Our field robotics group flies drones over forest trails to look for embers after wildfires. One battery pack lasts a short flight, and walking in with fresh packs puts people close to hot ground. We need a six-wheeled field rover that drives along the trail, lets a drone land on it, exchanges its spent pack for a fresh one without hands, and sends it off again. We will build and maintain it ourselves, and keep changing the equipment on it.

The drone stands on two skids 315 mm apart. Its pack, 44 × 40 × 108 mm, pushes up into the belly until its top face is 145 mm above the skids' feet. It latches with 6 N, and lets go when the button at each end is pressed with 3 N. The rover also carries our 360° lidar, a stereo and a thermal camera, and a 25 W computer. It must turn on the spot and work in light rain at 0 to 35 °C. After its stop button is pressed, nothing may restart by itself.

| Need | Target or limit |
|---|---|
| Number | 2 a year |
| Mass, without drone and spare packs | 45 kg |
| Length × width × height, on level ground | at most 1,200 × 1,050 × 900 mm |
| Clearance under the body | at least 250 mm |
| Speed | at least 1.5 m/s |
| Slope, to climb and to park on without power | 15° |
| Stop from full speed on the level if power fails | within 1 m |
| Any one wheel raised, all six still on the ground | 80 mm |
| Jolts to the equipment | at most 3 g |
| Drone | 2 kg |
| Ground slope on which the drone stands level | 8°, either way |
| Fresh packs carried | 2 |
| Supply | 36 V |
| Driving on a trail | 1 hour |

**Design reasoning**

**What the trail and the drone ask**

I estimate 51 kg for the rover. With a drone and two packs that is 54 kg, or 530 N. Climbing 15° takes 137 N, and soft ground about a tenth of the weight, 53 N. The structural case is half the weight, 265 N, on one wheel that skids sideways at a friction of 0.6, which adds 159 N at the ground.

**Four wheels on bogies, two that steer**

Skid steering alone would be simplest. With wheels 360 mm ahead of and behind the centre, the outer four would scrub with 4 × 0.6 × 88 N × 0.36 m = 76 Nm. Steering all six avoids scrub, but four more actuators add 1.4 kg before their bearings and brackets.

I put four wheels on two free bogies at the front and steer the rear two. The rover turns about the line of the bogie pivots, where the bogie wheels stand only 160 mm off it: 34 Nm, against 85 Nm from their own drives. The steered wheels then stand at atan(560/349) = 58°; they have ±90°.

The body is a box of 30 mm slotted aluminium profile, 1,000 × 400 × 140 mm. The slots let the group move equipment without drilling.

**Springs on parallel links**

A rocker with a differential keeps six wheels down, but only solid tyres would soften a jolt. A single swinging link would tilt its wheel by 37° over the travel. So each of the four stations hangs on a parallelogram of four links, 124 mm between pins, swinging from 29° to 66° below level. That gives 124 × (sin 66° − sin 29°) = 53 mm of travel. One raised wheel twists the body over all four stations. The front track is 855 mm and the rear 699 mm, so under a rear wheel they take 53 + 53 × 699/855 = 96 mm.

Skidding on one bogie wheel puts (265 × 0.129 + 159 × 0.229) Nm / 0.070 m = 1.0 kN into the upper pair of links. Shared evenly, that presses the polymer bushes on each 8 mm pin with 4.5 MPa.

The sprung mass, estimated at 22 kg, is 54 N a station. A gas spring acts 50 mm out on one lower link, but leans, so at the front it needs 54 × 78.5 / 23.5 = 180 N. A fill valve sets the ride height. At an estimated 1.3 N/mm at the wheel, the rear springs carry 1.6 g before their buffers touch, without a drone on board.

**A motor and a brake inside each wheel**

A geared motor beside each wheel would stick out inward and swing with the steering. A gearless hub motor fits inside the 200 mm tyre. The 15° climb asks 190 N / 6 × 0.1 m = 3.2 Nm of each; they give 5 Nm, and 14 Nm at peak. At 200 rpm the rover does 2.1 m/s.

Each hub holds a 5 Nm spring-applied brake that closes when power is lost. The six could give 300 N. Braking unloads one wheel of each bogie, so I count on the ground taking only 220 N.

The axle is steel, held on one side. At its clamp it bends with 25 Nm, or 76 MPa at the flat. It is hollow for the cable.

**Pivots and steering heads**

A bogie turns on two 6003 bearings 40 mm apart. A dowel in an arc slot stops it at ±30°. With the bogie against that stop, I estimate that the skidding wheel loads the outer bearing with about 2.6 kN; its static rating is 3.25 kN.

The steering axis passes through the tyre's middle, so turning on the spot only twists the tread: even at twice the average wheel load, 0.6 × 177 N × 0.031 m = 3.3 Nm. The planetary actuator gives 7 Nm. Two 6805 bearings, 29 mm apart, carry the side force: 159 × 262 / 29 = 1.4 kN, against about 2.6 kN.

**Two beams around a drum**

Four pack cradles in a row are 273 mm wide. To bring each one to the middle, the row would sweep about 480 mm, and there are 300 mm between the landing beams. A drum with four cradles at 90° fits. Three would do for two swaps; with four, every fresh pack has an empty neighbour, and each exchange is a quarter turn.

The drum fills the room between the skids, so no scissor lift fits under the drone. A beam runs along each side instead, on two servo cranks, its middle sliding on an upright bar with 82 mm of lift. Levelling 8° fore and aft moves the beam's pins by ±28 mm; across, the beams differ by 44 mm.

The drone's 20 N shuts the pack's latches. To take a spent pack, two fingers press its buttons while the drone rises. 3 N at 50 mm is 0.15 Nm; their servos are rated 0.2 Nm.

**What the workshop makes**

Two rovers a year justify no moulds. Frame, links and legs are sawn profile. Brackets, boxes, drum and beams are printed in PETG, which stands more sun than PLA. Where wheel loads enter a print, metal takes them: bonded hubs and posts, and steel sleeves under most screws. Seats for bearings in the wheels, bogies and steering heads are turned in 6061. Motors, brakes, actuators, servos, springs, bearings and most electronics are bought.

**Power, stop chain and cables**

A 36 V, 10 Ah pack feeds a 70 A fuse, an isolator and a contactor. The stop button drops a safety relay, the contactor opens and the brakes close. Only a separate reset button restores power. The computer is fed ahead of the contactor and stays on.

The drum hides about 27° behind the lidar, where the rover could hit someone as it reverses. A radar sensor on the rear cross rail therefore watches 120°, which takes in the whole hidden sector from 0.16 m behind it. In reverse, the computer stops the rover when anything comes within 2.5 m or the sensor falls silent; down 15°, I estimate that stopping takes 1.6 m. Whether the sensor picks out a person among scrub is to be tested before release.

Each wheel has one 7.5 mm cable with a bow of slack for suspension and steering, gripped by a comb on the lower rail. Leads run along the inner faces of the lower rails under ties.

**Putting it together**

Frame and deck come first. Wheels, bogies and steering heads are built on the bench, then pinned to the links. Electronics follow, then mast and platform. Two plugged harnesses, which fit only their own sockets, join the battery box to its lid. A wheel comes off with two cap screws and its cable's plug.

**Check against the brief**

- Number: met; nothing needs volume tooling.
- Mass: missed, at an estimated 51 kg against 45 kg. The six motor wheels weigh most. Can your group handle 51 kg, or should I look for the 6 kg, first in smaller motors that climb with less reserve?
- Size: met. It stands 1,080 × 917 mm; with bogies and links at their limits it is 1,144 × 977 mm. The height is 815 mm with the fingers up.
- Clearance: met; 302 mm under the cable guides, 266 mm at full bump.
- Speed: met, 2.1 m/s.
- Slope: the motors can climb it. Parking needs 137 N of the estimated 220 N; both to be tested on wet ground.
- Stop: 2.1² / (2 × 220/54) = 0.54 m; to be tested.
- Raised wheel: met, 80 of 96 mm.
- Turning on the spot: met.
- Jolts: to be tested.
- Drone, 2 kg: to be tested. Each crank needs up to an estimated 2.2 Nm, just over the servo's 2.1 Nm rating, but only for the seconds of a swap; between swaps the beams rest on their stops. If the servos run hot, stronger ones must go in.
- Levelling: met, each way, once the beams are slightly raised.
- Fresh packs: met, two.
- Your equipment: met; the mast carries the lidar and both cameras, and the 25 W computer has a 12 V, 10 A converter.
- Landing and swapping without hands: missed, until guides on the beams centre the skids. I also need the outline of the drone's belly from you: it has to clear the finger servos, which stand 170 mm above the lowered beams.
- Supply: met, 36 V.
- Driving time: about 200 W from 360 Wh gives 1.8 hours; to be tested.
- Rain and heat: to be tested. The boxes drain but are not sealed.
- Restart: met; it needs the reset button.

One weak spot must go. Nothing on the beams centres the drone, so it must land within 12 mm along the drum, or its pack misses the cradle, and within (315 × cos 8° − 300) / 2 = 6 mm across it on an 8° side slope, or a skid misses its beam. The beams need sloping guides that centre the skids both ways; to size them, the drone's landing error has to be measured.

Another stays open: the steering has no brake of its own, so without power the ground can turn a steered wheel. Before release, the torque that the unpowered actuator holds has to be measured, and a brake added if it is too low.

The model that follows doesn't have the skid guides yet. They hold up its release. The weight waits for your answer.

design.py (build123d, millimetres) builds the pieces and their assembly, and ends with product, the parts list, where each made piece names the folder of its shop programs. Its other words: bodies: what moves as one, the first standing still; joins: how the copies of a body hold; joints: a tree, each at 0 in the pose drawn; stops: copies that meet at the end of a range; loops: pins that close a linkage; rolls: how it runs on the floor; springs: their two ends; cables: drawn only; order: each copy with the way it comes from, and how far; show: about six seconds of the product at work; along: threaded on before the wire is fixed; carries: the load of its use; yearly: how many are made in a year; spec: the ratings, loads, sizes and flows of such a product; drives: what moves each axis; tools: tool points with their payload. Part 1 of 5:

FILE: design.py
"""Six-wheeled field rover with sprung link suspension, two bogies, two steered wheels and a drone battery swap platform.

The mast end (-x) is the front, so the left side lies at -y.
"""
from collections import defaultdict
from math import acos, asin, atan2, cos, degrees, hypot, radians, sin, sqrt, tan

from build123d import *


# ---- Slotted profile 30 x 30, slot 8, for M6 slot nuts and M8 core screws
BAR, BAR_CORNER = 30, 2
HALF = BAR / 2
SLOT, LIP, CAVITY, CAVITY_DEPTH, SLOT_DEPTH = 8.2, 2, 16.5, 5.6, 9.2
CORE_D, HOLLOW, HOLLOW_R, HOLLOW_AT = 6.8, 4.2, 0.8, 11.6
CORE_THREAD = 20
SINK_DEPTH = 9.5  # screw heads lie sunk on the core
WALL = 5  # under the head of a slot nut screw
SLEEVE_PLAY = 0.4  # of a printed socket on the profile

# ---- Screws: pitch, tap drill, clearance hole, counterbore
PITCH = {2: 0.4, 2.5: 0.45, 3: 0.5, 4: 0.7, 5: 0.8, 6: 1, 8: 1.25, 12: 1.75}
TAP_DRILL = {3: 2.5, 4: 3.3, 5: 4.2, 6: 5, 8: 6.8}
CLEAR = {2: 2.4, 2.5: 2.9, 3: 3.4, 4: 4.5, 5: 5.5, 6: 6.6, 8: 9}
SINK = {3: 6, 4: 7.5, 5: 10, 6: 11, 8: 13.5}
PILOT = {2.9: 2.3, 3.5: 2.8, 4.2: 3.3}  # thread-forming screws in plastic
# Flanged steel sleeves that take a screw's preload in plastic, by thread and length: bore, outside, flange, grams
LIMITERS, LIMITER_FLANGE = {(5, 8): (5.3, 7, 11, 1.5), (6, 5): (6.4, 13, 17, 4.7), (6, 10): (6.4, 8, 14, 2.2), (6, 18): (6.4, 13, 17, 15), (8, 10): (8.4, 10.5, 17, 3.5)}, 1
CLINCH_HOLE, WASHER = 5.4, (13, 24, 2.5)  # for an M4 self-clinching nut; ISO 7089 M12
KEY_D, KEY_L = 4, 12  # the dowels that clock a part or carry its torque
LEAD_IN, BORED_FIT, PRINTED_FIT = 0.5, 0.02, 0.08  # a bearing's seat is so much under size: N7 in metal
SLIDING_FIT = 0.02  # the play of a bearing ring that slides into place: a g6 journal, an H7 bore
EDGE_BREAK = 0.3  # of the cut edges of rails and deck, which are too long for the tumbler
DIAMOND_D, DIAMOND_LAND, DIAMOND_ANGLE = 3.99, 1, 30  # a diamond pin's g6 head
BEARINGS = {"608": (8, 22, 7), "6001": (12, 28, 8), "6003": (17, 35, 10), "6805": (25, 37, 7)}

# ---- Frame
FRAME_L, FRAME_W, FRAME_Z, POST_L = 1000, 400, 310, 80
RAIL_PITCH = POST_L + BAR
FRAME_TOP = FRAME_Z + RAIL_PITCH + BAR
LOW_Z, HIGH_Z = FRAME_Z + HALF, FRAME_TOP - HALF
RAIL_Y, END_X = FRAME_W / 2 - HALF, FRAME_L / 2 - HALF
CROSS_L = FRAME_W - 2 * BAR
ANGLE_LEG, ANGLE_HOLE = 28, 18
BUMPER_H, BUMPER_W, BUMPER_T, BUMPER_SCREW = 69, 34, 26, 35
TIES = {-1: (-192, -85, 397, 422), 1: (-85, 15, 385)}

# ---- Suspension
BOGIE_X, STEER_X = -300, 260
BOGIE_DROP, STEER_DROP = 96, 86  # of a link's outer pin below its inner one
LINK_BAR_L, FORK_L, LUG_L = 80, 22, 20
LINK_L = LINK_BAR_L + 2 * FORK_L
LINK_X = RAIL_PITCH / 2
LINK_LIMITS = (29, 66)  # degrees below level, at which the gas spring's buffers come to bear
HINGE_Y = FRAME_W / 2 + LUG_L
CARRIER_BAR_L = RAIL_PITCH + BAR
PIN_D, BUSH_D, BUSH_L, BUSH_FLANGE = 8, 10, 7, (15, 1)
FORK_R, FORK_BASE, FORK_GAP, FORK_SEAT = 10, 14, 15.4, 18
FORK_HOLE, FORK_LEAD, FORK_KEY_W, FORK_KEY_H, FORK_KEY_R = 8.2, 1.5, 8.1, 2.5, 6
LUG_R, LUG_W, LUG_FOOT, LUG_FOOT_W = 9, 13, 14, 26
TONGUE_W, TONGUE_H, LUG_THREAD, LUG_DRILL = 8, 1.8, 13, 14.5
SPRING_X, SPRING_EYE, SPRING_ARM = 87, 8, 50
SPRING_TOP = (219, 451)
SPRING_TUBE, SPRING_ROD, PISTON_L, SPRING_BORE, SPRING_FLOOR = 100, 90, 5, 13, 18
COIL_D, COIL_WIRE, BUMP_BUFFER, DROOP_BUFFER = 12.4, 2.2, (7, 8), 4  # inside the gas spring
BRACKET_T, BRACKET_SEAT, COLLAR_L, COLLAR_WALL = 32, 18, 26, 4
BRACKET_TOP, HOOK_L, HOOK_T, HOOK_PLAY, PIN_SLEEVE = 20, 16, 7, 0.3, 12
GUIDE_EYE, GUIDE_GRIP = 22, 0.3
WHEEL_CABLE = 7.5
GUIDE_CABLES = {-13: WHEEL_CABLE, -3.5: 5, 4: 3, 13: WHEEL_CABLE}  # place and diameter

# ---- Wheel, along its axle from the tyre's middle, outward
TYRE_R, TYRE_W, TREAD_BLOCKS, TYRE_STRETCH = 100, 62, 26, 2
RIM_R, RIM_HALF, FLANGE_R, FLANGE_Z = 77, 22.5, 81, 25
SHELL_FLOOR, HUB_R, HUB_Z = 21, 34, 31
WELL_R, WELLS = 71.5, ((-9, 5), (7, 21))  # under the tyre
FLOOR_RECESS, HUB_RECESS = (50, 66, 2), (23, 31, 6)  # radii and depth
MAGNET_R, MAGNET_Z, MAGNETS, MAGNET_T, AIR_GAP = 69, (-13, 15), 30, 2, 0.5
STATOR_R, STATOR_BORE, STACK_Z, STATOR_SLOTS, END_TURN = 63, 38, (-11, 13), 27, 5
COVER_SPIGOT, COVER_RECESS, COVER_BOSS_R, COVER_BOSS_Z, SEAL_D, SEAL_W = -19.5, (22.5, 66), 22, (-31, -16), 28, 4
COVER_SCREW_R, COVER_THREAD, COVER_DRILL = 73, 9, 11
DISC_R, DISC_T, DISC_SCREW_R, DISC_SEAT = 80, 6, 43, 4
CARRIER_FACE, CARRIER_WEB, CARRIER_LIP_R, CARRIER_CUP_R, CARRIER_BORE = -17, -3, 41, 33, 20
WINDOW_R, WINDOW_D, PHASE_NOTCH, STATOR_KEY = 23, 16, 12, 2
BRAKE_Z, BRAKE_D, BRAKE_L, BRAKE_BORE, BRAKE_DISC, BRAKE_SCREW_R, BRAKE_PIN_R, BRAKE_PIN_DEPTH = 4, 66, 16, 26, (10, 14), 28, 19, 6.4
BRAKE_PLATE, BRAKE_PLATE_BORE, BRAKE_PLAY = (11.6, 12.4), 46, 0.05  # the plate between the brake's two discs, and the play at each face when it is released
HALL_R, HALL_SPAN, HALL_LEADS, HALL_SCREW_R, HALL_SCREW_ANGLE, HALL_THREAD, HALL_DRILL = (25, 67), 40, 28, 35.5, 28, 6, 7.5
AXLE_D, AXLE_END, AXLE_STEP, AXLE_FLAT, AXLE_COLLAR = 16, -68, -32, 6.5, 22
AXLE_BORE, AXLE_BORE_L, AXLE_PORT, END_FLOAT, BOOT_L = 8.5, 64, -9.5, 0.2, 8
CLAMP_Z, CLAMP_W, CLAMP_TOP, CLAMP_GAP, CLAMP_SEAT, CLAMP_SCREW_X, CAP_T = -48, 40, 26, 0.5, 18, 14, 7.94
CLAMP_THREAD, CLAMP_DRILL, CHEEK_H, CHEEK_GAP = 15, 18, 9, 30.2
PCB = 1.6

# ---- Bogie, from its pivot
PIVOT_DROP, LEG_CROSS, BOGIE_HALF, BOGIE_SWING = 14, 10, 160, 30
CARRIER_HALF, CARRIER_FRONT, HOUSING_T, LEG_L = 38, 19, 40, 170
FLANGE_D, FLANGE_T, FLANGE_BOSS, FLANGE_BOSS_L, FLANGE_BORE, FLANGE_SCREWS = 76, 6, 41, 44, 32, (24, 14)
LEG_END = BOGIE_HALF * sqrt(2) - CLAMP_TOP
SOCKET_END, LEG_SCREW = 74, 60
STOP_R, STOP_D, STOP_L, STOP_SLOT = 29, 10, 40, 10.6
BOGIE_HUB_D, BOGIE_HUB_NECK, BOGIE_HUB_SEAT = 38, (32, 4), 22
SHAFT_HEAD, SHAFT_FLATS, SHAFT_THREAD = (22, 5), 19, 18

# ---- Steering, from the underside of the bearing sleeve
STEER_POSE = {-1: -58, 1: -28}
STEER_OUT, SLEEVE_Z = 5, 230
SLEEVE_D, SLEEVE_L, RING_D, RING_T, SLEEVE_BORE_L = 60, 40, 66, 6, 36
SPINDLE_T, SPINDLE_SCREW_R, DRIVE_SCREW_R, DRIVE_SEAT, SPINDLE_PILOT = 8, 25, 7, 7, 30
DRIVE_PIN_R = 9  # a dowel and a diamond pin carry the actuator's 18 Nm at 100 MPa in shear
MOTOR_D, MOTOR_L, MOTOR_SCREW_R, MOTOR_SEAT = 57, 37, 25, 21
MOTOR_SCREW_ANGLE, MOTOR_REGISTER = 22.5, 2
STEER_RANGE, STEER_STOP, STEER_GROOVE = 90, (6, 12), (6.6, 4)  # dowel and its groove, for the actuator's 18 Nm
RADIAL_SCREWS = [(angle, z) for angle in (-90, -45, 90) for z in (22, 34)]
RADIAL_THREAD, RADIAL_DRILL = 7.2, 8.5
BLOCK_R, BLOCK_Z, BRACE_Z = 38, (25, 58), (79, 103)
BLOCK_KEY_W, BLOCK_KEY_H = SLOT - SLEEVE_PLAY, 3.5
YOKE_R, YOKE_UNDER, YOKE_SEAT = 39, 104, 8
YOKE_POST, POST_THREAD, POST_DRILL = (18, 60), 20, 24
YOKE_TOP = SLEEVE_Z - 1 - SPINDLE_T - TYRE_R

# ---- Swap platform, from the top of the frame and the back of the cranks
PLATFORM_X, PLATFORM_Y = 206, 150
BASE_L, BASE_H, BASE_Y, BASE_HOLE_Z, BASE_SEAT = 265, 45, (-50, -10), 26, 10
TIE_BAR_X, HOUSING_SCREW_X, BASE_SCREW_X, FOOT_SCREW_Y = 82, (-23, 1), 115, 22
TIE_BAR_L = 2 * (PLATFORM_Y - BASE_Y[1])
BASE_POCKETS = ((HALF - TIE_BAR_X, HOUSING_SCREW_X[0] - 13), (HOUSING_SCREW_X[1] + 13, TIE_BAR_X - HALF))
HUB_X, HUB_HEIGHT, CRANK_L, COUPLER_L, LINK_T, COUPLER_T = 51, 88, 212, 90, 15, 11
CRANK_SWING = 33
BEAM_Z, BEAM_TILT, BEAM_H, BEAM_PIN, BEAM_SEAM, BEAM_HALF = 141, -6, 40, 204, 124, 265
PAD_X, PAD_T, PAD_SCREWS = (22, 182), 7, (42, 73, 104)
GUIDE_W, GUIDE_T, GUIDE_L, GUIDE_Y, GUIDE_Z = 19.05, 6.35, 210, 14.5, 44
GUIDE_SCREWS, POST_FACE, SHOE_H, SHOE_Y, LIFT = (51, 65, 86, 100), -5, 40, (1, 25.5), 82
GUIDE_STOP = BEAM_Z + SHOE_H / 2 + LIFT + 3.5
JOINT_HEAD, JOINT_D, JOINT_L, JOINT_THREAD, JOINT_DRILL = (22, 2), 12, 20, 12, 14
SERVO_W, SERVO_X, SERVO_Z, HORN_D, HORN_R = 33.5, (-13.75, 44.75), (-48, -4), 26, 11  # X540 smart servo
SERVO_HOLES = [(x, y) for x in (40, -9) for y in (-11, 11)]
MICRO_W, MICRO_X, MICRO_Z, MICRO_HORN_R = 20, (-9.5, 24.5), (-26, -3), 6  # X330 micro servo
MICRO_HOLES, SERVO_SOCKET, MICRO_SOCKET = [(22, -7), (-7, 7)], 22, 13

# ---- Drum, along its axis from the mast end
DRUM_X, DRUM_Z, DRUM_L, DRUM_R, DRUM_WALL = 68, 640, 228, 123, 4
BAND_R, BAND_L, BAND_SPAN, BAND_SCREWS = 131, 36, 73, (-55, 0, 55)
END_R, END_BORE, END_WALL, HATCH = DRUM_R - DRUM_WALL, 110, 4, (53, 178)
SHELL_SPAN, SHELL_SCREW_Z, SHELL_SCREW_ANGLES = (-89.5, 72), (47, 184), (-35, 42, 55, 68)
FOOT_HALF, SPOKE_W, SPOKE_T = 34, 26, 10
FOOT_Y = FRAME_TOP + BASE_HOLE_Z + HALF - DRUM_Z
FOOT_Z = [PLATFORM_X + side * TIE_BAR_X - DRUM_X for side in (-1, 1)]
HORN_Z = END_WALL - SERVO_Z[0]
MAGAZINE_Z, MAGAZINE_SHAFT_D, MAGAZINE_FLANGE, MAGAZINE_PIN, POCKETS = (60, 181), 16, (28, 4), 186, 4
# A pack lies loose in its cradle, caged by the drum's shell. Its own side latches hold it in the drone, and the fingers release them by its end buttons
PACK, PACK_R, PACK_Z, PACK_BUTTON, PACK_LATCH = (44, 40, 108), 76, sum(HATCH) / 2, (9, 30, 3.2), (32, 1.5, 60)
CRADLE_PLAY, CRADLE_WALL, CRADLE_DEPTH, CRADLE_RAMP = 0.5, 1.6, 22, (8, 24)
FUNNEL, HATCH_BEVEL = (10, 12), 6  # they gather a pack that is 10 mm off across the drum and 12 mm along it
ARM_W, ARM_END, CRADLE_SCREWS, CRADLE_SINK = 8, 71, (75, 156), 2.8
FINGER_Y, FINGER_Z, FINGER_T, FINGER_L = 130.5, (36, 195), 8, 48
FINGER_GAP, FINGER_OPEN, FINGER_GRIP, FINGER_UP = 11, -65, -42, 77  # the slot that a finger swings through, and its angles

# ---- Boxes, electrics and mast
SHEET = 2.28
DECK_HALF, DECK_TABS, DECK_Z = 160, (-420, -270, -135), FRAME_Z + BAR
BOX_X, BOX, BOX_WALL, LID_T = -323, (194, 280, 106), 2.4, 4
BOX_Z = DECK_Z + SHEET
LID_TOP = BOX_Z + BOX[2] + LID_T
BOX_POSTS = [(x, y) for x in (-90, 90) for y in (-133, 133)]
BATTERY_X, BATTERY, STRAP_X = -42, (84, 200, 70), (-90, 6)
UNIT_X, UNIT_EARS, BOX_SCREWS = 51, 33, [(BATTERY_X, -120), (BATTERY_X, 120)]
UNIT_Y = {"Fuse holder": 114, "Contactor": 76, "Precharge resistor": 42, "Safety relay": 19, "Servo converter": -27, "Computer converter": -94}
RELAY_H, RELAY_SOCKET, CONVERTER_SOCKET = 50, -14, (0, -25, 34)
STOP_AT, RESET_AT, ADAPTER_AT, ADAPTER_EARS, LID_SLOT = (-45, 108), (45, 108), (0, -116), 44, (-55, 0)
WALL_PARTS = {"Isolator": (-62, 42, 22), "Charge socket": (-25, 64, 12), "Auxiliary fuse": (3, 64, 12)}  # x, z and thread in the right wall
SWITCH_L, AUX_FUSE_L, CHARGE_L = 30, 30, 18
DRAINS, EAVE = [(x, side * y) for x, y in ((BATTERY_X, 74), (UNIT_X, 132)) for side in (-1, 1)], 8
GROMMETS = {"Lid grommet": (24, LID_T + BOX_WALL, {-4: 5, 5: 3}), "Lidar grommet": (16, 3, {0: 6})}  # hole, wall, place and diameter of each lead
CASE, CASE_LID, CASE_SKIRT = (194, 140, 83), 15, 8
CASE_POSTS = [(x, y) for x in (-90, 90) for y in (-63.5, 63.5)]
CASE_SCREWS = [(-72, -45), (-72, 45)]
ROUTER_X, ROUTER, ROUTER_Z, COMPUTER, COMPUTER_Z = 56, (124, 108, 24), 20, (130, 104, 23), 50
UNIT_SCREWS = [(x, y) for x in (-45, 25) for y in (-40, 40)]
FAN, FAN_T, FAN_AT = 60, 15, (-10, 44)  # in the front wall
FAN_SCREWS = [(x, y) for x in (-25, 25) for y in (-25, 25)]
AERIALS, LIDAR_LEAD = [(-22, -80, -4), (-86, 25, 3)], (10, -12)
DRIVER, DRIVER_EARS, DRIVER_AT = (75, 118, 33), 65, (-168, 82)
POWER_BOARD, POWER_Z, POWER_STANDOFF, POWER_IN = (150, 62), 72, 6, {1: (14, 15), -1: (-14, 22)}
HOOD_X, HOOD_DEPTH, HOOD_WALL, HOOD_SCREWS = (-77, 125), 27, 1.6, [(-86, -14), (133, -14)]
POWER_HOLES = [(x, y) for x in (-70, 0, 70) for y in (-26, 26)]
POWER_OUT = {name: (-55 + 22 * k, -16) for k, name in enumerate(("left driver", "left steering", "converter", "rear driver", "right steering", "right driver"))}
HUB_BOARD, HUB_AT, HUB_IN = (76, 46), 72, (-21, 10)
HUB_HOLES = [(x, y) for x in (-33, 33) for y in (-18, 18)]
HUB_PORTS = {name: (-24.5 + 7 * k, -10) for k, name in enumerate(("right front servo", "right rear servo", "front finger", "rear finger", "magazine servo",
                                                                  "left rear servo", "left front servo", "data"))}
PANEL_HALF, PANEL_SCREW, PANEL_DRIVER, PANEL_BOSS = 135, 120, -58, 5
SENSOR, SENSOR_EARS, SENSOR_SCREW, SENSOR_PLUG = (60, 62, 20), 46, 38, (-20, -35, -10)  # on the rear cross rail
MAST_X, MAST, MAST_SCREW = -9, (20, 66, 124), 48  # from the middle of the front cross rail
CAMERA, CAMERA_Z, CAMERA_SCREW, THERMAL_Z = (124, 29, 26), 27, 47.5, 72
HEAD_Z, HEAD_X, LIDAR_X, LIDAR_SCREWS = (112, 138), (-27, 45), 3, [(x, y) for x in (-18, 18) for y in (-24, 24)]
LIDAR_PLATE, HEAD_SCREW, LIDAR_SEAT = (-63, 67, 40), 12, 9.6
PLUGS = {"Wheel plug": ((26, 8, 8), (30, 12, 14)), "Lid plug": ((16, 6, 8), (20, 10, 10)), "Computer plug": ((10, 7, 8), (14, 10, 10)),
         "USB plug": ((8.3, 2.5, 6.5), (12, 6.5, 18))}  # nose and body
PLUG_GRIP = 0.05  # a nose is this much wider than its socket
USB_WAY = (10, 16)
XT60, XT60_TOP, POWER_PLUG_L, INLINE_PLUG_L = (15.6, 8.2), 11.8, 20, 24
XT90, SERVO_PLUG_L, SERVO_PLUG_AT = (21, 10.3), 32, (-206, -164, 398)
INLINE_PLUGS = {-1: (-110, -159, 364), 1: (-55, 159, 364)}

UP, DOWN = (0, 0, 1), (0, 0, -1)
EAST, WEST, NORTH, SOUTH = (1, 0, 0), (-1, 0, 0), (0, 1, 0), (0, -1, 0)
ON_Z = (Align.CENTER, Align.CENTER, Align.MIN)


# ======================================================================== features

def polar(radius, angle):
    return radius * cos(radians(angle)), radius * sin(radians(angle))


def ring(radius, count, start=0, z=0):
    return [(*polar(radius, start + k * 360 / count), z) for k in range(count)]


def four(x, y):
    return [(a * x, b * y) for a in (-1, 1) for b in (-1, 1)]


def block(x0, x1, y0, y1, z0, z1, corner=0, mode=Mode.ADD):
    """A box between two corners, its upright edges rounded."""
    with BuildSketch(Plane.XY.offset(z0)) as plan:
        with Locations(((x0 + x1) / 2, (y0 + y1) / 2)):
            if corner:
                RectangleRounded(abs(x1 - x0), abs(y1 - y0), corner)
            else:
                Rectangle(abs(x1 - x0), abs(y1 - y0))
    extrude(plan.sketch, z1 - z0, mode=mode)


def pocket(x0, x1, y0, y1, z0, z1, corner=0):
    block(x0, x1, y0, y1, z0, z1, corner, Mode.SUBTRACT)


def bosses(points, way, d, length, mode=Mode.ADD):
    with Locations(*[Plane(point, z_dir=way) for point in points]):
        Cylinder(d / 2, length, align=ON_Z, mode=mode)


def holes(points, way, d, depth):
    bosses(points, way, d, depth, Mode.SUBTRACT)


def lead_in(points, way, d):
    with Locations(*[Plane(point, z_dir=way) for point in points]):
        Cone(d / 2 + LEAD_IN, d / 2, LEAD_IN, align=ON_Z, mode=Mode.SUBTRACT)


def bores(points, way, d, depth):
    holes(points, way, d, depth)
    lead_in(points, way, d)


def mouth(plane, width, height):
    """The lead-in of a square pocket that runs along the plane's z."""
    with BuildSketch(plane) as rim:
        Rectangle(width + 2 * LEAD_IN, height + 2 * LEAD_IN)
    extrude(rim.sketch, 2 * LEAD_IN, dir=plane.z_dir, taper=45, mode=Mode.SUBTRACT)


def drilled(points, way, d, depth):
    """Blind holes that end in the point of a 118 degree drill."""
    holes(points, way, d, depth)
    with Locations(*[Plane(Vector(point) + Vector(way) * depth, z_dir=way) for point in points]):
        Cone(d / 2, 0, d / 2 / tan(radians(59)), align=ON_Z, mode=Mode.SUBTRACT)


def tapped(points, way, size, thread, depth):
    drilled(points, way, TAP_DRILL[size], depth)
    holes(points, way, size, thread)


def reamed(points, way, d, depth, drill_beyond=0):
    """Blind seats for dowels."""
    drilled(points, way, d - 0.2, depth + drill_beyond)
    holes(points, way, d, depth)


def counterbored(points, way, d, depth, head_d, head_depth):
    holes(points, way, d, depth)
    holes(points, way, head_d, head_depth)


def limiter_seats(points, way, size, length, depth, counterbore=None):
    """Holes for flanged limiters that end at the far face, so deep."""
    _, outside, flange, _ = LIMITERS[size, length]
    counterbored(points, way, outside + 0.1, depth, counterbore or flange + 0.5, depth - length + LIMITER_FLANGE)


def outline(plane, corners):
    """A polygon; a third number on a corner is its radius."""
    with BuildSketch(plane) as shape:
        with BuildLine():
            Polyline([corner[:2] for corner in corners], close=True)
        make_face()
        for x, y, *radius in corners:
            if radius:
                fillet(shape.vertices().sort_by_distance((x, y, 0))[0], radius[0])
    return shape.sketch


def prism(plane, corners, length, mode=Mode.ADD):
    extrude(outline(plane, corners), length, dir=plane.z_dir, mode=mode)


def turned(profile, mode=Mode.ADD):
    """A body of revolution about z from (radius, z) corners."""
    revolve(outline(Plane.XZ, profile), Axis.Z, mode=mode)


def tube_profile(bore, d, z0, z1):
    return [(bore / 2, z0), (d / 2, z0), (d / 2, z1), (bore / 2, z1)]


def tube(bore, d, z0, z1):
    turned(tube_profile(bore, d, z0, z1))


def recess(r0, r1, z0, z1):
    turned(tube_profile(2 * r0, 2 * r1, z0, z1), Mode.SUBTRACT)


def sector(r0, r1, start, end):
    with BuildSketch() as shape:
        with BuildLine():
            inner = CenterArc((0, 0), r0, start, end - start)
            outer = CenterArc((0, 0), r1, start, end - start)
            Line(inner @ 0, outer @ 0)
            Line(inner @ 1, outer @ 1)
        make_face()
    return shape.sketch


def slots(plane, centres, length, width, depth):
    with BuildSketch(plane) as shape:
        with Locations(*centres):
            SlotOverall(length, width)
    extrude(shape.sketch, depth, dir=plane.z_dir, mode=Mode.SUBTRACT)


def hexagon(flats, z0, z1, mode=Mode.ADD):
    with BuildSketch(Plane.XY.offset(z0)) as shape:
        RegularPolygon(flats / 2, 6, major_radius=False)
    extrude(shape.sketch, z1 - z0, mode=mode)


def lengthwise(part):
    """The piece turned a quarter, so that its long side lies along the printer's bed."""
    with BuildPart() as piece:
        add(part, rotation=(0, 0, 90))
    return piece.part


def tangent_point(radius, y, z):
    """Where the line from (y, z) touches the nose of a fork or lug."""
    return polar(radius, degrees(atan2(z, y) - acos(radius / hypot(y, z))))


def nose(radius, half, shoulder, foot, keyed=False):
    """The side view of a fork or lug: a round nose that widens to a square foot, a fork's with a key at each edge."""
    y, z = tangent_point(radius, half, shoulder)
    with BuildSketch(Plane.YZ) as shape:
        with BuildLine():
            ThreePointArc((y, z), (0, -radius), (-y, z))
            Polyline((y, z), (half, shoulder), (half, foot), (-half, foot), (-half, shoulder), (-y, z))
        make_face()
        if keyed:
            with Locations((0, foot + FORK_KEY_H / 2)):
                Rectangle(2 * half, FORK_KEY_H)
            with Locations((0, foot + FORK_KEY_R)):
                SlotOverall(2 * (half - LIP), 2 * FORK_KEY_R, mode=Mode.SUBTRACT)
    return shape.sketch


# ======================================================================== slotted profiles

def profile_corners():
    """One slot and one corner, four times round."""
    floor, shoulder, lip = HALF - SLOT_DEPTH, HALF - CAVITY_DEPTH, HALF - LIP
    flank = [(floor, CAVITY / 2 - shoulder + floor), (shoulder, CAVITY / 2), (lip, CAVITY / 2), (lip, SLOT / 2), (HALF, SLOT / 2)]
    quarter = [(x, -y) for x, y in reversed(flank)] + flank + [(HALF, HALF, BAR_CORNER)]
    corners = []
    for _ in range(4):
        corners += quarter
        quarter = [(-y, x, *radius) for x, y, *radius in quarter]
    return corners


def profile(length, tapped_ends=(), sunk=()):
    """A length of profile along z. sunk: (z, the face of the screw's head, screw size)."""
    prism(Plane.XY, profile_corners(), length)
    holes([(0, 0, 0)], UP, CORE_D, length)
    for x, y in four(HOLLOW_AT, HOLLOW_AT):
        pocket(x - HOLLOW / 2, x + HOLLOW / 2, y - HOLLOW / 2, y + HOLLOW / 2, 0, length, HOLLOW_R)
    for z in tapped_ends:
        holes([(0, 0, z)], DOWN if z else UP, 8, CORE_THREAD)
    for z, face, size in sunk:
        counterbored([Vector(face) * HALF + (0, 0, z)], -Vector(face), CLEAR[size], BAR, SINK[size], SINK_DEPTH)


def rail_holes(post_face):
    lugs = [(FRAME_L / 2 + x + side * LINK_X, EAST, 6) for x in (BOGIE_X, STEER_X) for side in (-1, 1)]
    return lugs + [(z, post_face, 8) for z in (HALF, FRAME_L - HALF)]


CARRIER_BAR_HOLES = [(z, EAST, 6) for z in (HALF, CARRIER_BAR_L - HALF)]
TIE_BAR_HOLES = [(TIE_BAR_L / 2 + side * FOOT_SCREW_Y, EAST, 6) for side in (-1, 1)]


def make_rail_a():
    with BuildPart() as rail:
        profile(FRAME_L, sunk=rail_holes(NORTH))
    return rail.part


def make_rail_b():
    with BuildPart() as rail:
        profile(FRAME_L, sunk=rail_holes(SOUTH))
    return rail.part


def make_cross_rail():
    with BuildPart() as rail:
        profile(CROSS_L)
    return rail.part


def make_post():
    with BuildPart() as post:
        profile(POST_L, (0, POST_L))
    return post.part


def make_link_bar():
    with BuildPart() as bar:
        profile(LINK_BAR_L, (0, LINK_BAR_L))
    return bar.part


def make_spring_link_bar():
    with BuildPart() as bar:
        profile(LINK_BAR_L, (0, LINK_BAR_L))
        holes([(HALF, 0, SPRING_ARM - FORK_L)], WEST, PIN_D + 0.1, BAR)
    return bar.part


def make_carrier_bar():
    with BuildPart() as bar:
        profile(CARRIER_BAR_L, sunk=CARRIER_BAR_HOLES)
    return bar.part


def make_bogie_leg():
    with BuildPart() as leg:
        profile(LEG_L, (LEG_L,))
    return leg.part


def make_tie_bar():
    with BuildPart() as bar:
        profile(TIE_BAR_L, (0, TIE_BAR_L), TIE_BAR_HOLES)
    return bar.part


def make_bumper():
    with BuildPart() as bumper:
        top, bottom = HALF, HALF - BUMPER_H
        prism(Plane.YZ.offset(-BUMPER_W / 2), [(top, 0), (top, BUMPER_T, 4), (bottom, BUMPER_T - 4, 4), (bottom, 0)], BUMPER_W)
        counterbored([(0, -BUMPER_SCREW, BUMPER_T)], DOWN, CLEAR[6], BUMPER_T, 12, BUMPER_T - WALL)
        block(-TONGUE_W / 2 + 0.2, TONGUE_W / 2 - 0.2, bottom, -BUMPER_SCREW - 8, -TONGUE_H, 0)  # keys into the post's slot
    return bumper.part


# ======================================================================== suspension

def make_link_fork():
    """Two keys enter the bar's slots and clock the fork to 0.2 degrees."""
    gap = FORK_GAP / 2
    with BuildPart() as fork:
        extrude(nose(FORK_R, HALF, FORK_BASE, FORK_L, keyed=True), HALF, both=True)
        for side in (-1, 1):
            pocket(side * FORK_KEY_W / 2, side * HALF, -HALF, HALF, FORK_L, FORK_L + FORK_KEY_H)
        half = [(gap + 2 * FORK_LEAD, -FORK_R - FORK_LEAD), (gap, FORK_LEAD - FORK_R), (gap, FORK_BASE)]
        prism(Plane.XZ.offset(-HALF), half + [(-x, z) for x, z in reversed(half)], BAR, Mode.SUBTRACT)
        bores([(HALF, 0, 0)], WEST, PIN_D, BAR)
        lead_in([(-HALF, 0, 0)], EAST, PIN_D)
        counterbored([(0, 0, FORK_BASE)], UP, FORK_HOLE, FORK_L, SINK[8], FORK_SEAT - FORK_BASE)
    return fork.part


def lug(tongue_x, tongue_y):
    extrude(nose(LUG_R, LUG_FOOT_W / 2, LUG_FOOT, LUG_L), LUG_W / 2, both=True)
    block(-HALF, HALF, -LUG_FOOT_W / 2, LUG_FOOT_W / 2, LUG_FOOT, LUG_L)
    block(-tongue_x / 2, tongue_x / 2, -tongue_y / 2, tongue_y / 2, LUG_L, LUG_L + TONGUE_H)
    bores([(LUG_W / 2, 0, 0)], WEST, BUSH_D, LUG_W)
    lead_in([(-LUG_W / 2, 0, 0)], EAST, BUSH_D)
    tapped([(0, 0, LUG_L + TONGUE_H)], DOWN, 6, LUG_THREAD, LUG_DRILL)


def make_rail_lug():
    with BuildPart() as piece:
        lug(BAR, TONGUE_W)
    return piece.part


def make_upright_lug():
    with BuildPart() as piece:
        lug(TONGUE_W, LUG_FOOT_W)
    return piece.part


def make_spring_bracket():
    """Screwed down on the upper rail; as it flexes on a bump, the hook under the rail takes over the spring's load. The origin is on the rail's upper outer edge."""
    eye, under = (FRAME_W / 2 - SPRING_TOP[0], SPRING_TOP[1] - FRAME_TOP), -BAR - HOOK_PLAY
    with BuildPart() as bracket:
        side = [(0, 0), (27, 0), (28, 1), (28, BRACKET_TOP, 8), (-33, BRACKET_TOP, 20), (-33, -12, 10), (-11, under - HOOK_T, 5),
                (HOOK_L, under - HOOK_T, 3), (HOOK_L, under - 1), (HOOK_L - 1, under), (0, under)]
        prism(Plane.YZ.offset(-BRACKET_T / 2), side, BRACKET_T)
        bores([(-BRACKET_T / 2, *eye)], EAST, PIN_SLEEVE + 0.1, BRACKET_T)
        lead_in([(BRACKET_T / 2, *eye)], WEST, PIN_SLEEVE + 0.1)
        limiter_seats([(0, HALF, BRACKET_TOP)], DOWN, 6, BRACKET_SEAT, BRACKET_TOP)
    return bracket.part


def make_spring_collar():
    outer, inner = HALF + COLLAR_WALL, HALF + SLEEVE_PLAY / 2
    with BuildPart() as collar:
        block(-outer, outer, -outer, outer, -COLLAR_L / 2, COLLAR_L / 2, 5)
        bosses([(inner, 0, 0)], EAST, 16, SPRING_X - SPRING_EYE / 2 - LINK_X - inner)
        pocket(-inner, inner, -inner, inner, -COLLAR_L / 2, COLLAR_L / 2, 1.5)
        mouth(Plane((0, 0, COLLAR_L / 2), EAST, DOWN), 2 * inner, 2 * inner)
        holes([(-outer, 0, 0)], EAST, PIN_D + 0.2, 2 * BAR)
    return collar.part


def make_cable_guide():
    """A comb: each cable is pressed in from above and gripped, which takes the pull off its terminal."""
    with BuildPart() as guide:
        block(-21, 21, -23, GUIDE_EYE + 8, 0, 12, 3)
        counterbored([(0, 0, 12)], DOWN, CLEAR[6], 12, 12, 12 - WALL)
        for x, d in GUIDE_CABLES.items():
            throat = 0.4 * d
            holes([(x, GUIDE_EYE, 0)], UP, d - GUIDE_GRIP, 12)
            half = [(throat, GUIDE_EYE), (throat, GUIDE_EYE + 4), (throat + 1, GUIDE_EYE + 8)]
            prism(Plane.XY, [(x + u, y) for u, y in half] + [(x - u, y) for u, y in reversed(half)], 12, Mode.SUBTRACT)
    return guide.part


def spring_length(angle):
    """Eye to eye, with the link so many degrees below level."""
    out, down = polar(SPRING_ARM, angle)
    return hypot(HINGE_Y + out - SPRING_TOP[0], LOW_Z - down - SPRING_TOP[1])


def spring_eye():
    bosses([(-SPRING_EYE / 2 + 0.2, 0, 0)], EAST, 15, SPRING_EYE - 0.4)
    block(-3.5, 3.5, -4.5, 4.5, 0, 16)
    holes([(-SPRING_EYE, 0, 0)], EAST, PIN_D + 0.05, 2 * SPRING_EYE)


def make_gas_spring_tube():
    head = spring_length(LINK_LIMITS[1]) - SPRING_ROD + PISTON_L + DROOP_BUFFER
    with BuildPart() as piece:
        turned([(0, 14), (5, 14), (7.5, 17), (7.5, SPRING_TUBE - 1), (6.5, SPRING_TUBE), (3.03, SPRING_TUBE),
                (3.03, head), (SPRING_BORE / 2, head), (SPRING_BORE / 2, SPRING_FLOOR), (0, SPRING_FLOOR)])
        spring_eye()
    return piece.part


def make_gas_spring_rod():
    """Beyond its piston the rod runs on inside the coil, to land on the bump buffer."""
    tip, piston = spring_length(LINK_LIMITS[0]) - SPRING_FLOOR - BUMP_BUFFER[1], SPRING_BORE / 2 - 0.03
    with BuildPart() as piece:
        turned([(0, 14), (3, 14), (3, SPRING_ROD - PISTON_L), (piston, SPRING_ROD - PISTON_L), (piston, SPRING_ROD), (3, SPRING_ROD), (3, tip), (0, tip)])
        spring_eye()
    return piece.part


def make_strut_coil(drop):
    """At its fitted length, with the link's outer pin so far down."""
    with BuildPart() as coil:
        tube(COIL_D - 2 * COIL_WIRE, COIL_D, 0, spring_length(degrees(asin(drop / LINK_L))) - SPRING_ROD - SPRING_FLOOR)
    return coil.part


def make_bump_buffer():
    with BuildPart() as buffer:
        bosses([(0, 0, SPRING_FLOOR)], UP, *BUMP_BUFFER)
    return buffer.part


def make_droop_buffer():
    face = spring_length(LINK_LIMITS[1]) - SPRING_ROD + PISTON_L
    with BuildPart() as buffer:
        tube(7, SPRING_BORE, face, face + DROOP_BUFFER)
    return buffer.part


# ======================================================================== hub motor wheel

def chamfered(corners):
    """A turned profile; a third number on a corner is its chamfer."""
    points = []
    for k, (r, z, *size) in enumerate(corners):
        for other in (corners[k - 1], corners[(k + 1) % len(corners)]) if size else ():
            step = size[0] / hypot(other[0] - r, other[1] - z)
            points.append((r + (other[0] - r) * step, z + (other[1] - z) * step))
        if not size:
            points.append((r, z))
    return points


OUTER_SEAT = SHELL_FLOOR + BEARINGS["6001"][2]
INNER_SEAT = COVER_BOSS_Z[1] - BEARINGS["6003"][2]
SHELL_OUTSIDE = [(RIM_R, -RIM_HALF, 0.5), (RIM_R, RIM_HALF), (FLANGE_R, RIM_HALF), (FLANGE_R, FLANGE_Z, 0.5), (HUB_R, FLANGE_Z), (HUB_R, HUB_Z, 1), (0, HUB_Z)]
SHELL_INSIDE = [(0, OUTER_SEAT + 0.6), (10.5, OUTER_SEAT + 0.6), (10.5, OUTER_SEAT), (14 - BORED_FIT / 2, OUTER_SEAT), (14 - BORED_FIT / 2, SHELL_FLOOR, 0.5),
                (MAGNET_R - 2, SHELL_FLOOR), (MAGNET_R - 2, MAGNET_Z[1]), (MAGNET_R, MAGNET_Z[1]), (MAGNET_R, -RIM_HALF, 0.5)]
SHELL_PROFILE = chamfered(SHELL_OUTSIDE + SHELL_INSIDE)
COVER_PROFILE = chamfered([(17.5 - BORED_FIT / 2, COVER_BOSS_Z[1], 0.5), (COVER_BOSS_R, COVER_BOSS_Z[1], 0.5), (COVER_BOSS_R, COVER_SPIGOT), (MAGNET_R - 0.03, COVER_SPIGOT, 0.3),
                           (MAGNET_R - 0.03, -RIM_HALF), (FLANGE_R, -RIM_HALF), (FLANGE_R, -FLANGE_Z, 0.5), (COVER_BOSS_R, -FLANGE_Z), (COVER_BOSS_R, COVER_BOSS_Z[0], 1),
                           (SEAL_D / 2, COVER_BOSS_Z[0], 0.5), (SEAL_D / 2, COVER_BOSS_Z[0] + SEAL_W), (12.5, COVER_BOSS_Z[0] + SEAL_W), (12.5, INNER_SEAT), (17.5 - BORED_FIT / 2, INNER_SEAT)])
CARRIER_PROFILE = chamfered([(CARRIER_BORE / 2, BRAKE_Z, 0.5), (BRAKE_D / 2 + 0.05, BRAKE_Z), (BRAKE_D / 2 + 0.05, STACK_Z[1], 0.5),
                             (STATOR_BORE - 0.02, STACK_Z[1], 0.5), (STATOR_BORE - 0.02, STACK_Z[0]), (CARRIER_LIP_R, STACK_Z[0]),
                             (CARRIER_LIP_R, CARRIER_FACE, 0.5), (CARRIER_CUP_R, CARRIER_FACE, 0.5), (CARRIER_CUP_R, CARRIER_WEB), (CARRIER_BORE / 2, CARRIER_WEB, 0.5)])
# Both outer rings turn under load and are pressed in. The 6003 is pressed onto the axle and locates the wheel; the 6001, in the shell's blind seat, floats on its journal
AXLE_PROFILE = chamfered([(0, AXLE_END), (AXLE_D / 2 - 0.02, AXLE_END, 0.5), (AXLE_D / 2 - 0.02, AXLE_STEP - 1), (8.5, AXLE_STEP), (8.5, COVER_BOSS_Z[1]), (AXLE_COLLAR / 2, COVER_BOSS_Z[1]),
                          (AXLE_COLLAR / 2, CARRIER_WEB), (CARRIER_BORE / 2 + 0.025, CARRIER_WEB), (CARRIER_BORE / 2 + 0.025, BRAKE_Z + 1, 0.5), (7.5, BRAKE_Z + 1), (7.5, SHELL_FLOOR - END_FLOAT),
                          (6 - SLIDING_FIT / 2, SHELL_FLOOR - END_FLOAT), (6 - SLIDING_FIT / 2, OUTER_SEAT, 0.5), (0, OUTER_SEAT)])
HALL_SCREWS = [(*polar(HALL_SCREW_R, 90 + side * HALL_SCREW_ANGLE), CARRIER_FACE) for side in (-1, 1)]
WINDOWS = ring(WINDOW_R, 6, -30, CARRIER_WEB)[:-1]  # the stator's key takes the sixth place
STATOR_KEY_AT = (0, -STATOR_BORE, (CARRIER_WEB + BRAKE_Z) / 2)
PHASE_LINKS = (43, STACK_Z[0] - END_TURN / 2)


def make_rotor_shell():
    with BuildPart() as shell:
        turned(SHELL_PROFILE)
        for well in WELLS:
            recess(WELL_R, FLANGE_R, *well)
        recess(*FLOOR_RECESS[:2], FLANGE_Z - FLOOR_RECESS[2], FLANGE_Z)
        recess(*HUB_RECESS[:2], SHELL_FLOOR, SHELL_FLOOR + HUB_RECESS[2])
        reamed(ring(BRAKE_PIN_R, 3, 0, SHELL_FLOOR), UP, KEY_D, BRAKE_PIN_DEPTH, 0.8)
        tapped(ring(COVER_SCREW_R, 6, 0, -RIM_HALF), UP, 4, COVER_THREAD, COVER_DRILL)
        holes(ring(DISC_SCREW_R, 6, 0, SHELL_FLOOR), UP, 3, FLANGE_Z - SHELL_FLOOR)
    return shell.part


def make_motor_cover():
    """Clear of both chamfers, its spigot bears on 2.2 mm of the shell's bore."""
    with BuildPart() as cover:
        turned(COVER_PROFILE)
        recess(*COVER_RECESS, -RIM_HALF, COVER_SPIGOT)
        holes(ring(COVER_SCREW_R, 6, 0, -FLANGE_Z), UP, CLEAR[4], FLANGE_Z - RIM_HALF)
    return cover.part


def make_stator_carrier():
    """Hall board and stator are both clocked to it; its outer cup centres the brake."""
    with BuildPart() as carrier:
        turned(CARRIER_PROFILE)
        holes(WINDOWS, UP, WINDOW_D, BRAKE_Z - CARRIER_WEB)
        holes(ring(BRAKE_SCREW_R, 3, 0, CARRIER_WEB), UP, CLEAR[3], BRAKE_Z - CARRIER_WEB)
        pocket(-PHASE_NOTCH / 2, PHASE_NOTCH / 2, 0, STATOR_R, CARRIER_FACE, STACK_Z[0])
        reamed([STATOR_KEY_AT], NORTH, KEY_D, KEY_L - STATOR_KEY)
        tapped(HALL_SCREWS, UP, 3, HALL_THREAD, HALL_DRILL)
    return carrier.part


def make_wheel_axle():
    with BuildPart() as axle:
        turned(AXLE_PROFILE)
        drilled([(0, 0, AXLE_END)], UP, AXLE_BORE, AXLE_BORE_L)
        holes([(0, 0, AXLE_PORT)], NORTH, AXLE_BORE, AXLE_COLLAR)
        pocket(-AXLE_D, AXLE_D, -AXLE_D, -AXLE_FLAT, CLAMP_Z - HALF - 0.1, CLAMP_Z + HALF + 0.1)
    return axle.part


def make_hall_board():
    with BuildPart() as board:
        extrude(sector(*HALL_R, 90 - HALL_SPAN, 90 + HALL_SPAN), PCB, dir=UP)
        holes([(x, y, 0) for x, y, _ in HALL_SCREWS], UP, 3.2, PCB)
    return board.part


def make_stator_core():
    with BuildPart() as core:
        with BuildSketch(Plane.XY.offset(STACK_Z[0])):
            Circle(STATOR_R)
            Circle(STATOR_R - 3, mode=Mode.SUBTRACT)
            with PolarLocations(STATOR_R - 2, STATOR_SLOTS, 90):
                Rectangle(6, 2.4, mode=Mode.SUBTRACT)
            with PolarLocations(52, STATOR_SLOTS, 270):
                Rectangle(19, 5)
            Circle(STATOR_BORE + 5)
            Circle(STATOR_BORE, mode=Mode.SUBTRACT)
            with Locations(STATOR_KEY_AT[:2]):
                Rectangle(KEY_D + 0.06, 2 * STATOR_KEY + 0.6, mode=Mode.SUBTRACT)  # keyway, under a tooth
        extrude(amount=STACK_Z[1] - STACK_Z[0])
    return core.part


def make_stator_windings():
    stack, middle = STACK_Z[1] - STACK_Z[0], sum(STACK_Z) / 2
    with BuildPart() as windings:
        with Locations((0, 0, middle)), PolarLocations(52, STATOR_SLOTS, 270):
            Box(15, 9.6, stack + 2 * END_TURN)
            Box(15, 5, stack, mode=Mode.SUBTRACT)
        tube(2 * PHASE_LINKS[0], 91, PHASE_LINKS[1] - 1.5, PHASE_LINKS[1] + 1.5)
    return windings.part


def make_magnet_ring():
    """The magnets stand on the inside of a steel ring, which returns their flux."""
    with BuildPart() as rotor:
        with BuildSketch(Plane.XY.offset(MAGNET_Z[0])):
            Circle(MAGNET_R - 0.03)
            Circle(STATOR_R + AIR_GAP, mode=Mode.SUBTRACT)
            with PolarLocations(STATOR_R + AIR_GAP, MAGNETS):
                Rectangle(2 * MAGNET_T, 1.2, mode=Mode.SUBTRACT)
        extrude(amount=MAGNET_Z[1] - MAGNET_Z[0])
    return rotor.part


def make_wheel_brake():
    """Coil, springs and armature lie behind the two discs, a keyed plate between them and the end plate before them."""
    back, front = BRAKE_DISC
    with BuildPart() as brake:
        turned(chamfered([(BRAKE_BORE / 2, 0), (BRAKE_D / 2, 0, LEAD_IN), (BRAKE_D / 2, BRAKE_L), (BRAKE_PLATE_BORE / 2, BRAKE_L), (BRAKE_PLATE_BORE / 2, front),
                          (BRAKE_D / 2 - 2, front), (BRAKE_D / 2 - 2, back), (BRAKE_BORE / 2, back)]))
        tube(BRAKE_PLATE_BORE, BRAKE_D - 4, *BRAKE_PLATE)
        holes(ring(BRAKE_SCREW_R, 3), UP, 3, back - 1)
    return brake.part


def make_brake_disc():
    """Its hub floats on three dowels in the rotor shell."""
    with BuildPart() as disc:
        tube(BRAKE_BORE, BRAKE_D - 5, BRAKE_DISC[0] + BRAKE_PLAY, BRAKE_DISC[1] - BRAKE_PLAY)
        recess(BRAKE_PLATE_BORE / 2 - 0.5, BRAKE_D / 2, BRAKE_PLATE[0] - BRAKE_PLAY, BRAKE_PLATE[1] + BRAKE_PLAY)  # the two discs slide on the hub's splines
        bores(ring(BRAKE_PIN_R, 3, 0, BRAKE_DISC[1] - BRAKE_PLAY), DOWN, KEY_D + 0.1, BRAKE_L)
    return disc.part


def make_tyre():
    """Its bore is drawn as moulded: stretched onto the rim, it carries 60 Nm."""
    side, row = TYRE_W / 2, 13
    half = [(RIM_R - TYRE_STRETCH, RIM_HALF), (FLANGE_R + 0.3, RIM_HALF), (FLANGE_R + 0.3, side - 1.5), (FLANGE_R + 3, side), (TYRE_R - 3, side, 7),
            (TYRE_R - 0.8, row + 1.5), (TYRE_R - 4, row + 1), (TYRE_R - 4, row - 1), (TYRE_R - 0.4, row - 1.5), (TYRE_R, 6), (TYRE_R, 1.5), (TYRE_R - 4, 1)]
    with BuildPart() as tyre:
        turned(half + [(r, -z, *radius) for r, z, *radius in reversed(half)])
        for k, (z0, z1) in enumerate([(-side, -row), (-row, 0), (0, row), (row, side)]):
            with Locations((0, 0, z0)), PolarLocations(TYRE_R, TREAD_BLOCKS, (k % 2 + 0.5) * 180 / TREAD_BLOCKS):
                Box(7 if 0 in (z0, z1) else 12, 4.5, z1 - z0, align=ON_Z, mode=Mode.SUBTRACT)
    return tyre.part


def make_wheel_disc():
    with BuildPart() as disc:
        turned([(HUB_R + 0.3, 0), (DISC_SCREW_R + 6, 0), (DISC_SCREW_R + 6, DISC_T - 2), (DISC_R - 2.5, DISC_T - 2), (DISC_R - 2.5, 0), (DISC_R, 0),
                (DISC_R, DISC_T - 1), (DISC_R - 1, DISC_T), (HUB_R + 1.3, DISC_T), (HUB_R + 0.3, DISC_T - 1)])
        counterbored(ring(DISC_SCREW_R, 6, 0, DISC_T), DOWN, CLEAR[3], DISC_T, 6.4, DISC_T - DISC_SEAT)
    return disc.part


def make_hub_cap():
    with BuildPart() as cap:
        turned([(0, 0), (HUB_R, 0), (HUB_R, 0.7), (HUB_R + 3, 0.7), (HUB_R + 3, 2), (HUB_R + 2, 3), (0, 3)])
    return cap.part


def clamp_blank():
    """The block with the bed for the axle, which lies along y."""
    bottom = CLAMP_GAP - AXLE_FLAT
    with BuildPart() as blank:
        block(-CLAMP_W / 2, CLAMP_W / 2, -HALF, HALF, bottom, CLAMP_TOP + CHEEK_H)
        holes([(0, -HALF, 0)], NORTH, AXLE_D, BAR)
        pocket(-AXLE_D / 2, AXLE_D / 2, -HALF, HALF, bottom, 0)
    return blank.part


def make_axle_clamp():
    """The leg stands on the top face, keyed between two cheeks."""
    bottom, blank = CLAMP_GAP - AXLE_FLAT, clamp_blank()
    with BuildPart() as clamp:
        add(blank)
        pocket(-CHEEK_GAP / 2, CHEEK_GAP / 2, -HALF, HALF, CLAMP_TOP, CLAMP_TOP + CHEEK_H)
        counterbored([(0, 0, 0)], UP, CLEAR[8], CLAMP_TOP, SINK[8], CLAMP_SEAT)
        tapped([(side * CLAMP_SCREW_X, 0, bottom) for side in (-1, 1)], UP, 6, CLAMP_THREAD, CLAMP_DRILL)
    return clamp.part


def make_clamp_cap():
    with BuildPart() as cap:
        block(-CLAMP_W / 2 - 3.5, CLAMP_W / 2 + 3.5, -HALF, HALF, 0, CAP_T, 3)
        holes([(side * CLAMP_SCREW_X, 0, 0) for side in (-1, 1)], UP, CLEAR[6], CAP_T)
    return cap.part


# ======================================================================== bogie

STOP_ARC = BOGIE_SWING - degrees((STOP_SLOT - STOP_D) / 2 / STOP_R)
# Two 6003, 40 mm apart: the whole station on one wheel, skidding sideways, puts 2.6 kN on a bearing rated 3.25 kN
PIVOT_R, PIVOT_SEAT, PIVOT_W = BEARINGS["6003"][0] / 2, (BEARINGS["6003"][1] - BORED_FIT) / 2, BEARINGS["6003"][2]

BOGIE_SPACER_L = FLANGE_BOSS_L + FLANGE_T - 2 * PIVOT_W
BOGIE_STACK = FLANGE_T + 1 + BOGIE_HUB_SEAT
FLANGE_PROFILE = chamfered([(PIVOT_SEAT, -FLANGE_BOSS_L, 0.5), (FLANGE_BOSS / 2, -FLANGE_BOSS_L, 0.5), (FLANGE_BOSS / 2, 0), (FLANGE_D / 2, 0), (FLANGE_D / 2, FLANGE_T, 0.5),
                            (PIVOT_SEAT, FLANGE_T, 0.5), (PIVOT_SEAT, FLANGE_T - PIVOT_W), (FLANGE_BORE / 2, FLANGE_T - PIVOT_W),
                            (FLANGE_BORE / 2, PIVOT_W - FLANGE_BOSS_L), (PIVOT_SEAT, PIVOT_W - FLANGE_BOSS_L)])
BOGIE_SPACER_PROFILE = tube_profile(17.5, 21, 0, BOGIE_SPACER_L)
SHAFT_PROFILE = chamfered([(0, -FLANGE_BOSS_L - SHAFT_HEAD[1]), (SHAFT_HEAD[0] / 2, -FLANGE_BOSS_L - SHAFT_HEAD[1]), (SHAFT_HEAD[0] / 2, -FLANGE_BOSS_L), (PIVOT_R, -FLANGE_BOSS_L),
                           (PIVOT_R, BOGIE_STACK - 3, 0.5), (6, BOGIE_STACK - 3), (6, BOGIE_STACK + SHAFT_THREAD, 1.2), (0, BOGIE_STACK + SHAFT_THREAD)])
BOGIE_HUB_PROFILE = chamfered([(PIVOT_R + 0.01, -1, 0.3), (11, -1), (11, 0), (BOGIE_HUB_NECK[0] / 2, 0, 0.5), (BOGIE_HUB_NECK[0] / 2, BOGIE_HUB_NECK[1]),
                               (BOGIE_HUB_D / 2, BOGIE_HUB_NECK[1], 0.5), (BOGIE_HUB_D / 2, HOUSING_T), (BOGIE_HUB_D / 2 - 2, HOUSING_T, 0.5),
                               (BOGIE_HUB_D / 2 - 2, BOGIE_HUB_SEAT), (PIVOT_R + 0.01, BOGIE_HUB_SEAT)])


def make_bogie_carrier():
    """Holds the two carrier bars; the origin lies midway between them, and -y is outward."""
    top, pivot = LINK_X + HALF + WALL, (0, -CARRIER_FRONT, -PIVOT_DROP)
    with BuildPart() as carrier:
        half = [(CARRIER_HALF, -top, 3), (CARRIER_HALF, top, 3)]
        prism(Plane.XZ.offset(-HALF - WALL), half + [(-x, z, *radius) for x, z, *radius in reversed(half)], HALF + WALL + CARRIER_FRONT)
        for z in (-LINK_X, LINK_X):
            pocket(-LINK_X, LINK_X, -HALF - SLEEVE_PLAY, HALF, z - HALF - SLEEVE_PLAY / 2, z + HALF + SLEEVE_PLAY / 2)
            mouth(Plane((CARRIER_HALF, -SLEEVE_PLAY / 2, z), NORTH, WEST), BAR + SLEEVE_PLAY, BAR + SLEEVE_PLAY)
            limiter_seats([(0, HALF + WALL, z)], SOUTH, 6, WALL, WALL)
        bores([pivot], NORTH, FLANGE_BOSS + 0.2, 2 * BAR)
        pocket(8 - CARRIER_HALF, CARRIER_HALF - 8, 8 - CARRIER_FRONT, HALF + WALL, 14, LINK_X - HALF - 6)
        holes([Vector(pivot) + (x, 0, z) for x, z in four(*FLANGE_SCREWS)], NORTH, 6, 12)
    return carrier.part


def make_bogie_flange():
    with BuildPart() as flange:
        turned(FLANGE_PROFILE)
        counterbored([(x, y, FLANGE_T) for x, y in four(*FLANGE_SCREWS)], DOWN, CLEAR[5], FLANGE_T, SINK[5], 3)
        with BuildSketch():
            SlotArc(Edge.make_circle(STOP_R, start_angle=270 - STOP_ARC, end_angle=270 + STOP_ARC), STOP_SLOT)
        extrude(amount=FLANGE_T, dir=UP, mode=Mode.SUBTRACT)
    return flange.part


def make_bogie_shaft():
    """Turns with the bogie; a spanner holds its head while the locknut is tightened."""
    with BuildPart() as shaft:
        turned(SHAFT_PROFILE)
        for side in (-1, 1):
            pocket(-HALF, HALF, side * SHAFT_FLATS / 2, side * HALF, -FLANGE_BOSS_L - SHAFT_HEAD[1], -FLANGE_BOSS_L)
    return shaft.part


def make_bogie_hub():
    """Bonded into the housing with epoxy, it spreads the shaft's load over the whole depth of the print."""
    with BuildPart() as hub:
        turned(BOGIE_HUB_PROFILE)
    return hub.part


def make_bogie_spacer():
    with BuildPart() as spacer:
        turned(BOGIE_SPACER_PROFILE)
    return spacer.part


def leg_plane(side, along):
    """On a leg's centre line in the bogie housing: z down the leg, y outward."""
    way = Vector(side, -1, 0).normalized()
    return Plane(Vector(0, -LEG_CROSS, HOUSING_T / 2) + way * along, x_dir=(1, side, 0), z_dir=way)


def make_bogie_housing():
    """Lies on its inner face; y is up."""
    def corner(along, across):
        return (along + across) / sqrt(2), (across - along) / sqrt(2) - LEG_CROSS
    wide, socket = HALF + WALL, LEG_END - LEG_L
    with BuildPart() as housing:
        half = [(*corner(SOCKET_END, -wide), 2), (*corner(SOCKET_END, wide), 2), (*corner(20, wide), 20), (23, 25, 4)]
        prism(Plane.XY, [(*corner(wide, -wide), 14)] + half + [(-x, y, radius) for x, y, radius in reversed(half)], HOUSING_T)
        holes([(0, 0, 0)], UP, BOGIE_HUB_NECK[0] + 0.2, HOUSING_T)
        bores([(0, 0, HOUSING_T)], DOWN, BOGIE_HUB_D + 0.2, HOUSING_T - BOGIE_HUB_NECK[1])
        bores([(0, -STOP_R, 0)], UP, STOP_D + 0.1, STOP_L - FLANGE_T)
        for side in (-1, 1):
            floor, screw_at = leg_plane(side, socket), leg_plane(side, LEG_SCREW).origin
            upward = Vector(side, 1, 0).normalized()
            floor = floor.shift_origin(floor.origin - (upward + Vector(UP)) * SLEEVE_PLAY / 2)
            with Locations(floor):
                Box(BAR + SLEEVE_PLAY, BAR + SLEEVE_PLAY, SOCKET_END, align=ON_Z, mode=Mode.SUBTRACT)
            mouth(floor.offset(SOCKET_END - socket).reverse(), BAR + SLEEVE_PLAY, BAR + SLEEVE_PLAY)
            for normal in (Vector(UP), upward):
                limiter_seats([screw_at + normal * wide], -normal, 6, WALL, WALL)
    return housing.part


# ======================================================================== steering

# Both 6805 are pressed onto the spindle at the bench; they slide into the sleeve's greased bore, and the spindle is screwed to the actuator's output
SLEEVE_PROFILE = chamfered([(18.5 + SLIDING_FIT / 2, 0, 0.5), (RING_D / 2, 0, 0.5), (RING_D / 2, RING_T), (SLEEVE_D / 2, RING_T), (SLEEVE_D / 2, SLEEVE_L + MOTOR_REGISTER, 0.3),
                            (MOTOR_D / 2 + 0.03, SLEEVE_L + MOTOR_REGISTER, 0.3), (MOTOR_D / 2 + 0.03, SLEEVE_L), (16.5, SLEEVE_L), (16.5, SLEEVE_BORE_L), (18.5 + SLIDING_FIT / 2, SLEEVE_BORE_L)])
SPINDLE_PROFILE = chamfered([(0, 1 - SPINDLE_T), (SPINDLE_PILOT / 2, 1 - SPINDLE_T), (SPINDLE_PILOT / 2, -1 - SPINDLE_T), (RING_D / 2, -1 - SPINDLE_T, 0.5), (RING_D / 2, -1, 0.5),
                             (14.2, -1), (14.2, 0), (12.5, 0), (12.5, SLEEVE_L - 1, 0.5), (0, SLEEVE_L - 1)])
STEERING_SPACER_L = SLEEVE_BORE_L - 2 * BEARINGS["6805"][2]  # faced to suit, so that the bearings carry the wheel and the actuator does not
STEER_ARC = STEER_RANGE + 1
STEERING_SPACER_PROFILE = tube_profile(33, 36.8, 0, STEERING_SPACER_L)
POST_PROFILE = chamfered([(0, 0), (YOKE_POST[0] / 2, 0, 0.2), (YOKE_POST[0] / 2, YOKE_POST[1]), (0, YOKE_POST[1])])


def make_steering_sleeve():
    with BuildPart() as sleeve:
        turned(SLEEVE_PROFILE)
        counterbored(ring(MOTOR_SCREW_R, 4, MOTOR_SCREW_ANGLE), UP, CLEAR[3], SLEEVE_L, SINK[3], MOTOR_SEAT)
        for angle, z in RADIAL_SCREWS:
            tapped([(*polar(SLEEVE_D / 2, angle), z)], (*polar(-1, angle), 0), 4, RADIAL_THREAD, RADIAL_DRILL)
        with BuildSketch():
            SlotArc(Edge.make_circle(SPINDLE_SCREW_R, start_angle=90 - STEER_ARC, end_angle=90 + STEER_ARC), STEER_GROOVE[0])
        extrude(amount=STEER_GROOVE[1], dir=UP, mode=Mode.SUBTRACT)
    return sleeve.part


def make_steering_spacer():
    with BuildPart() as spacer:
        turned(STEERING_SPACER_PROFILE)
    return spacer.part
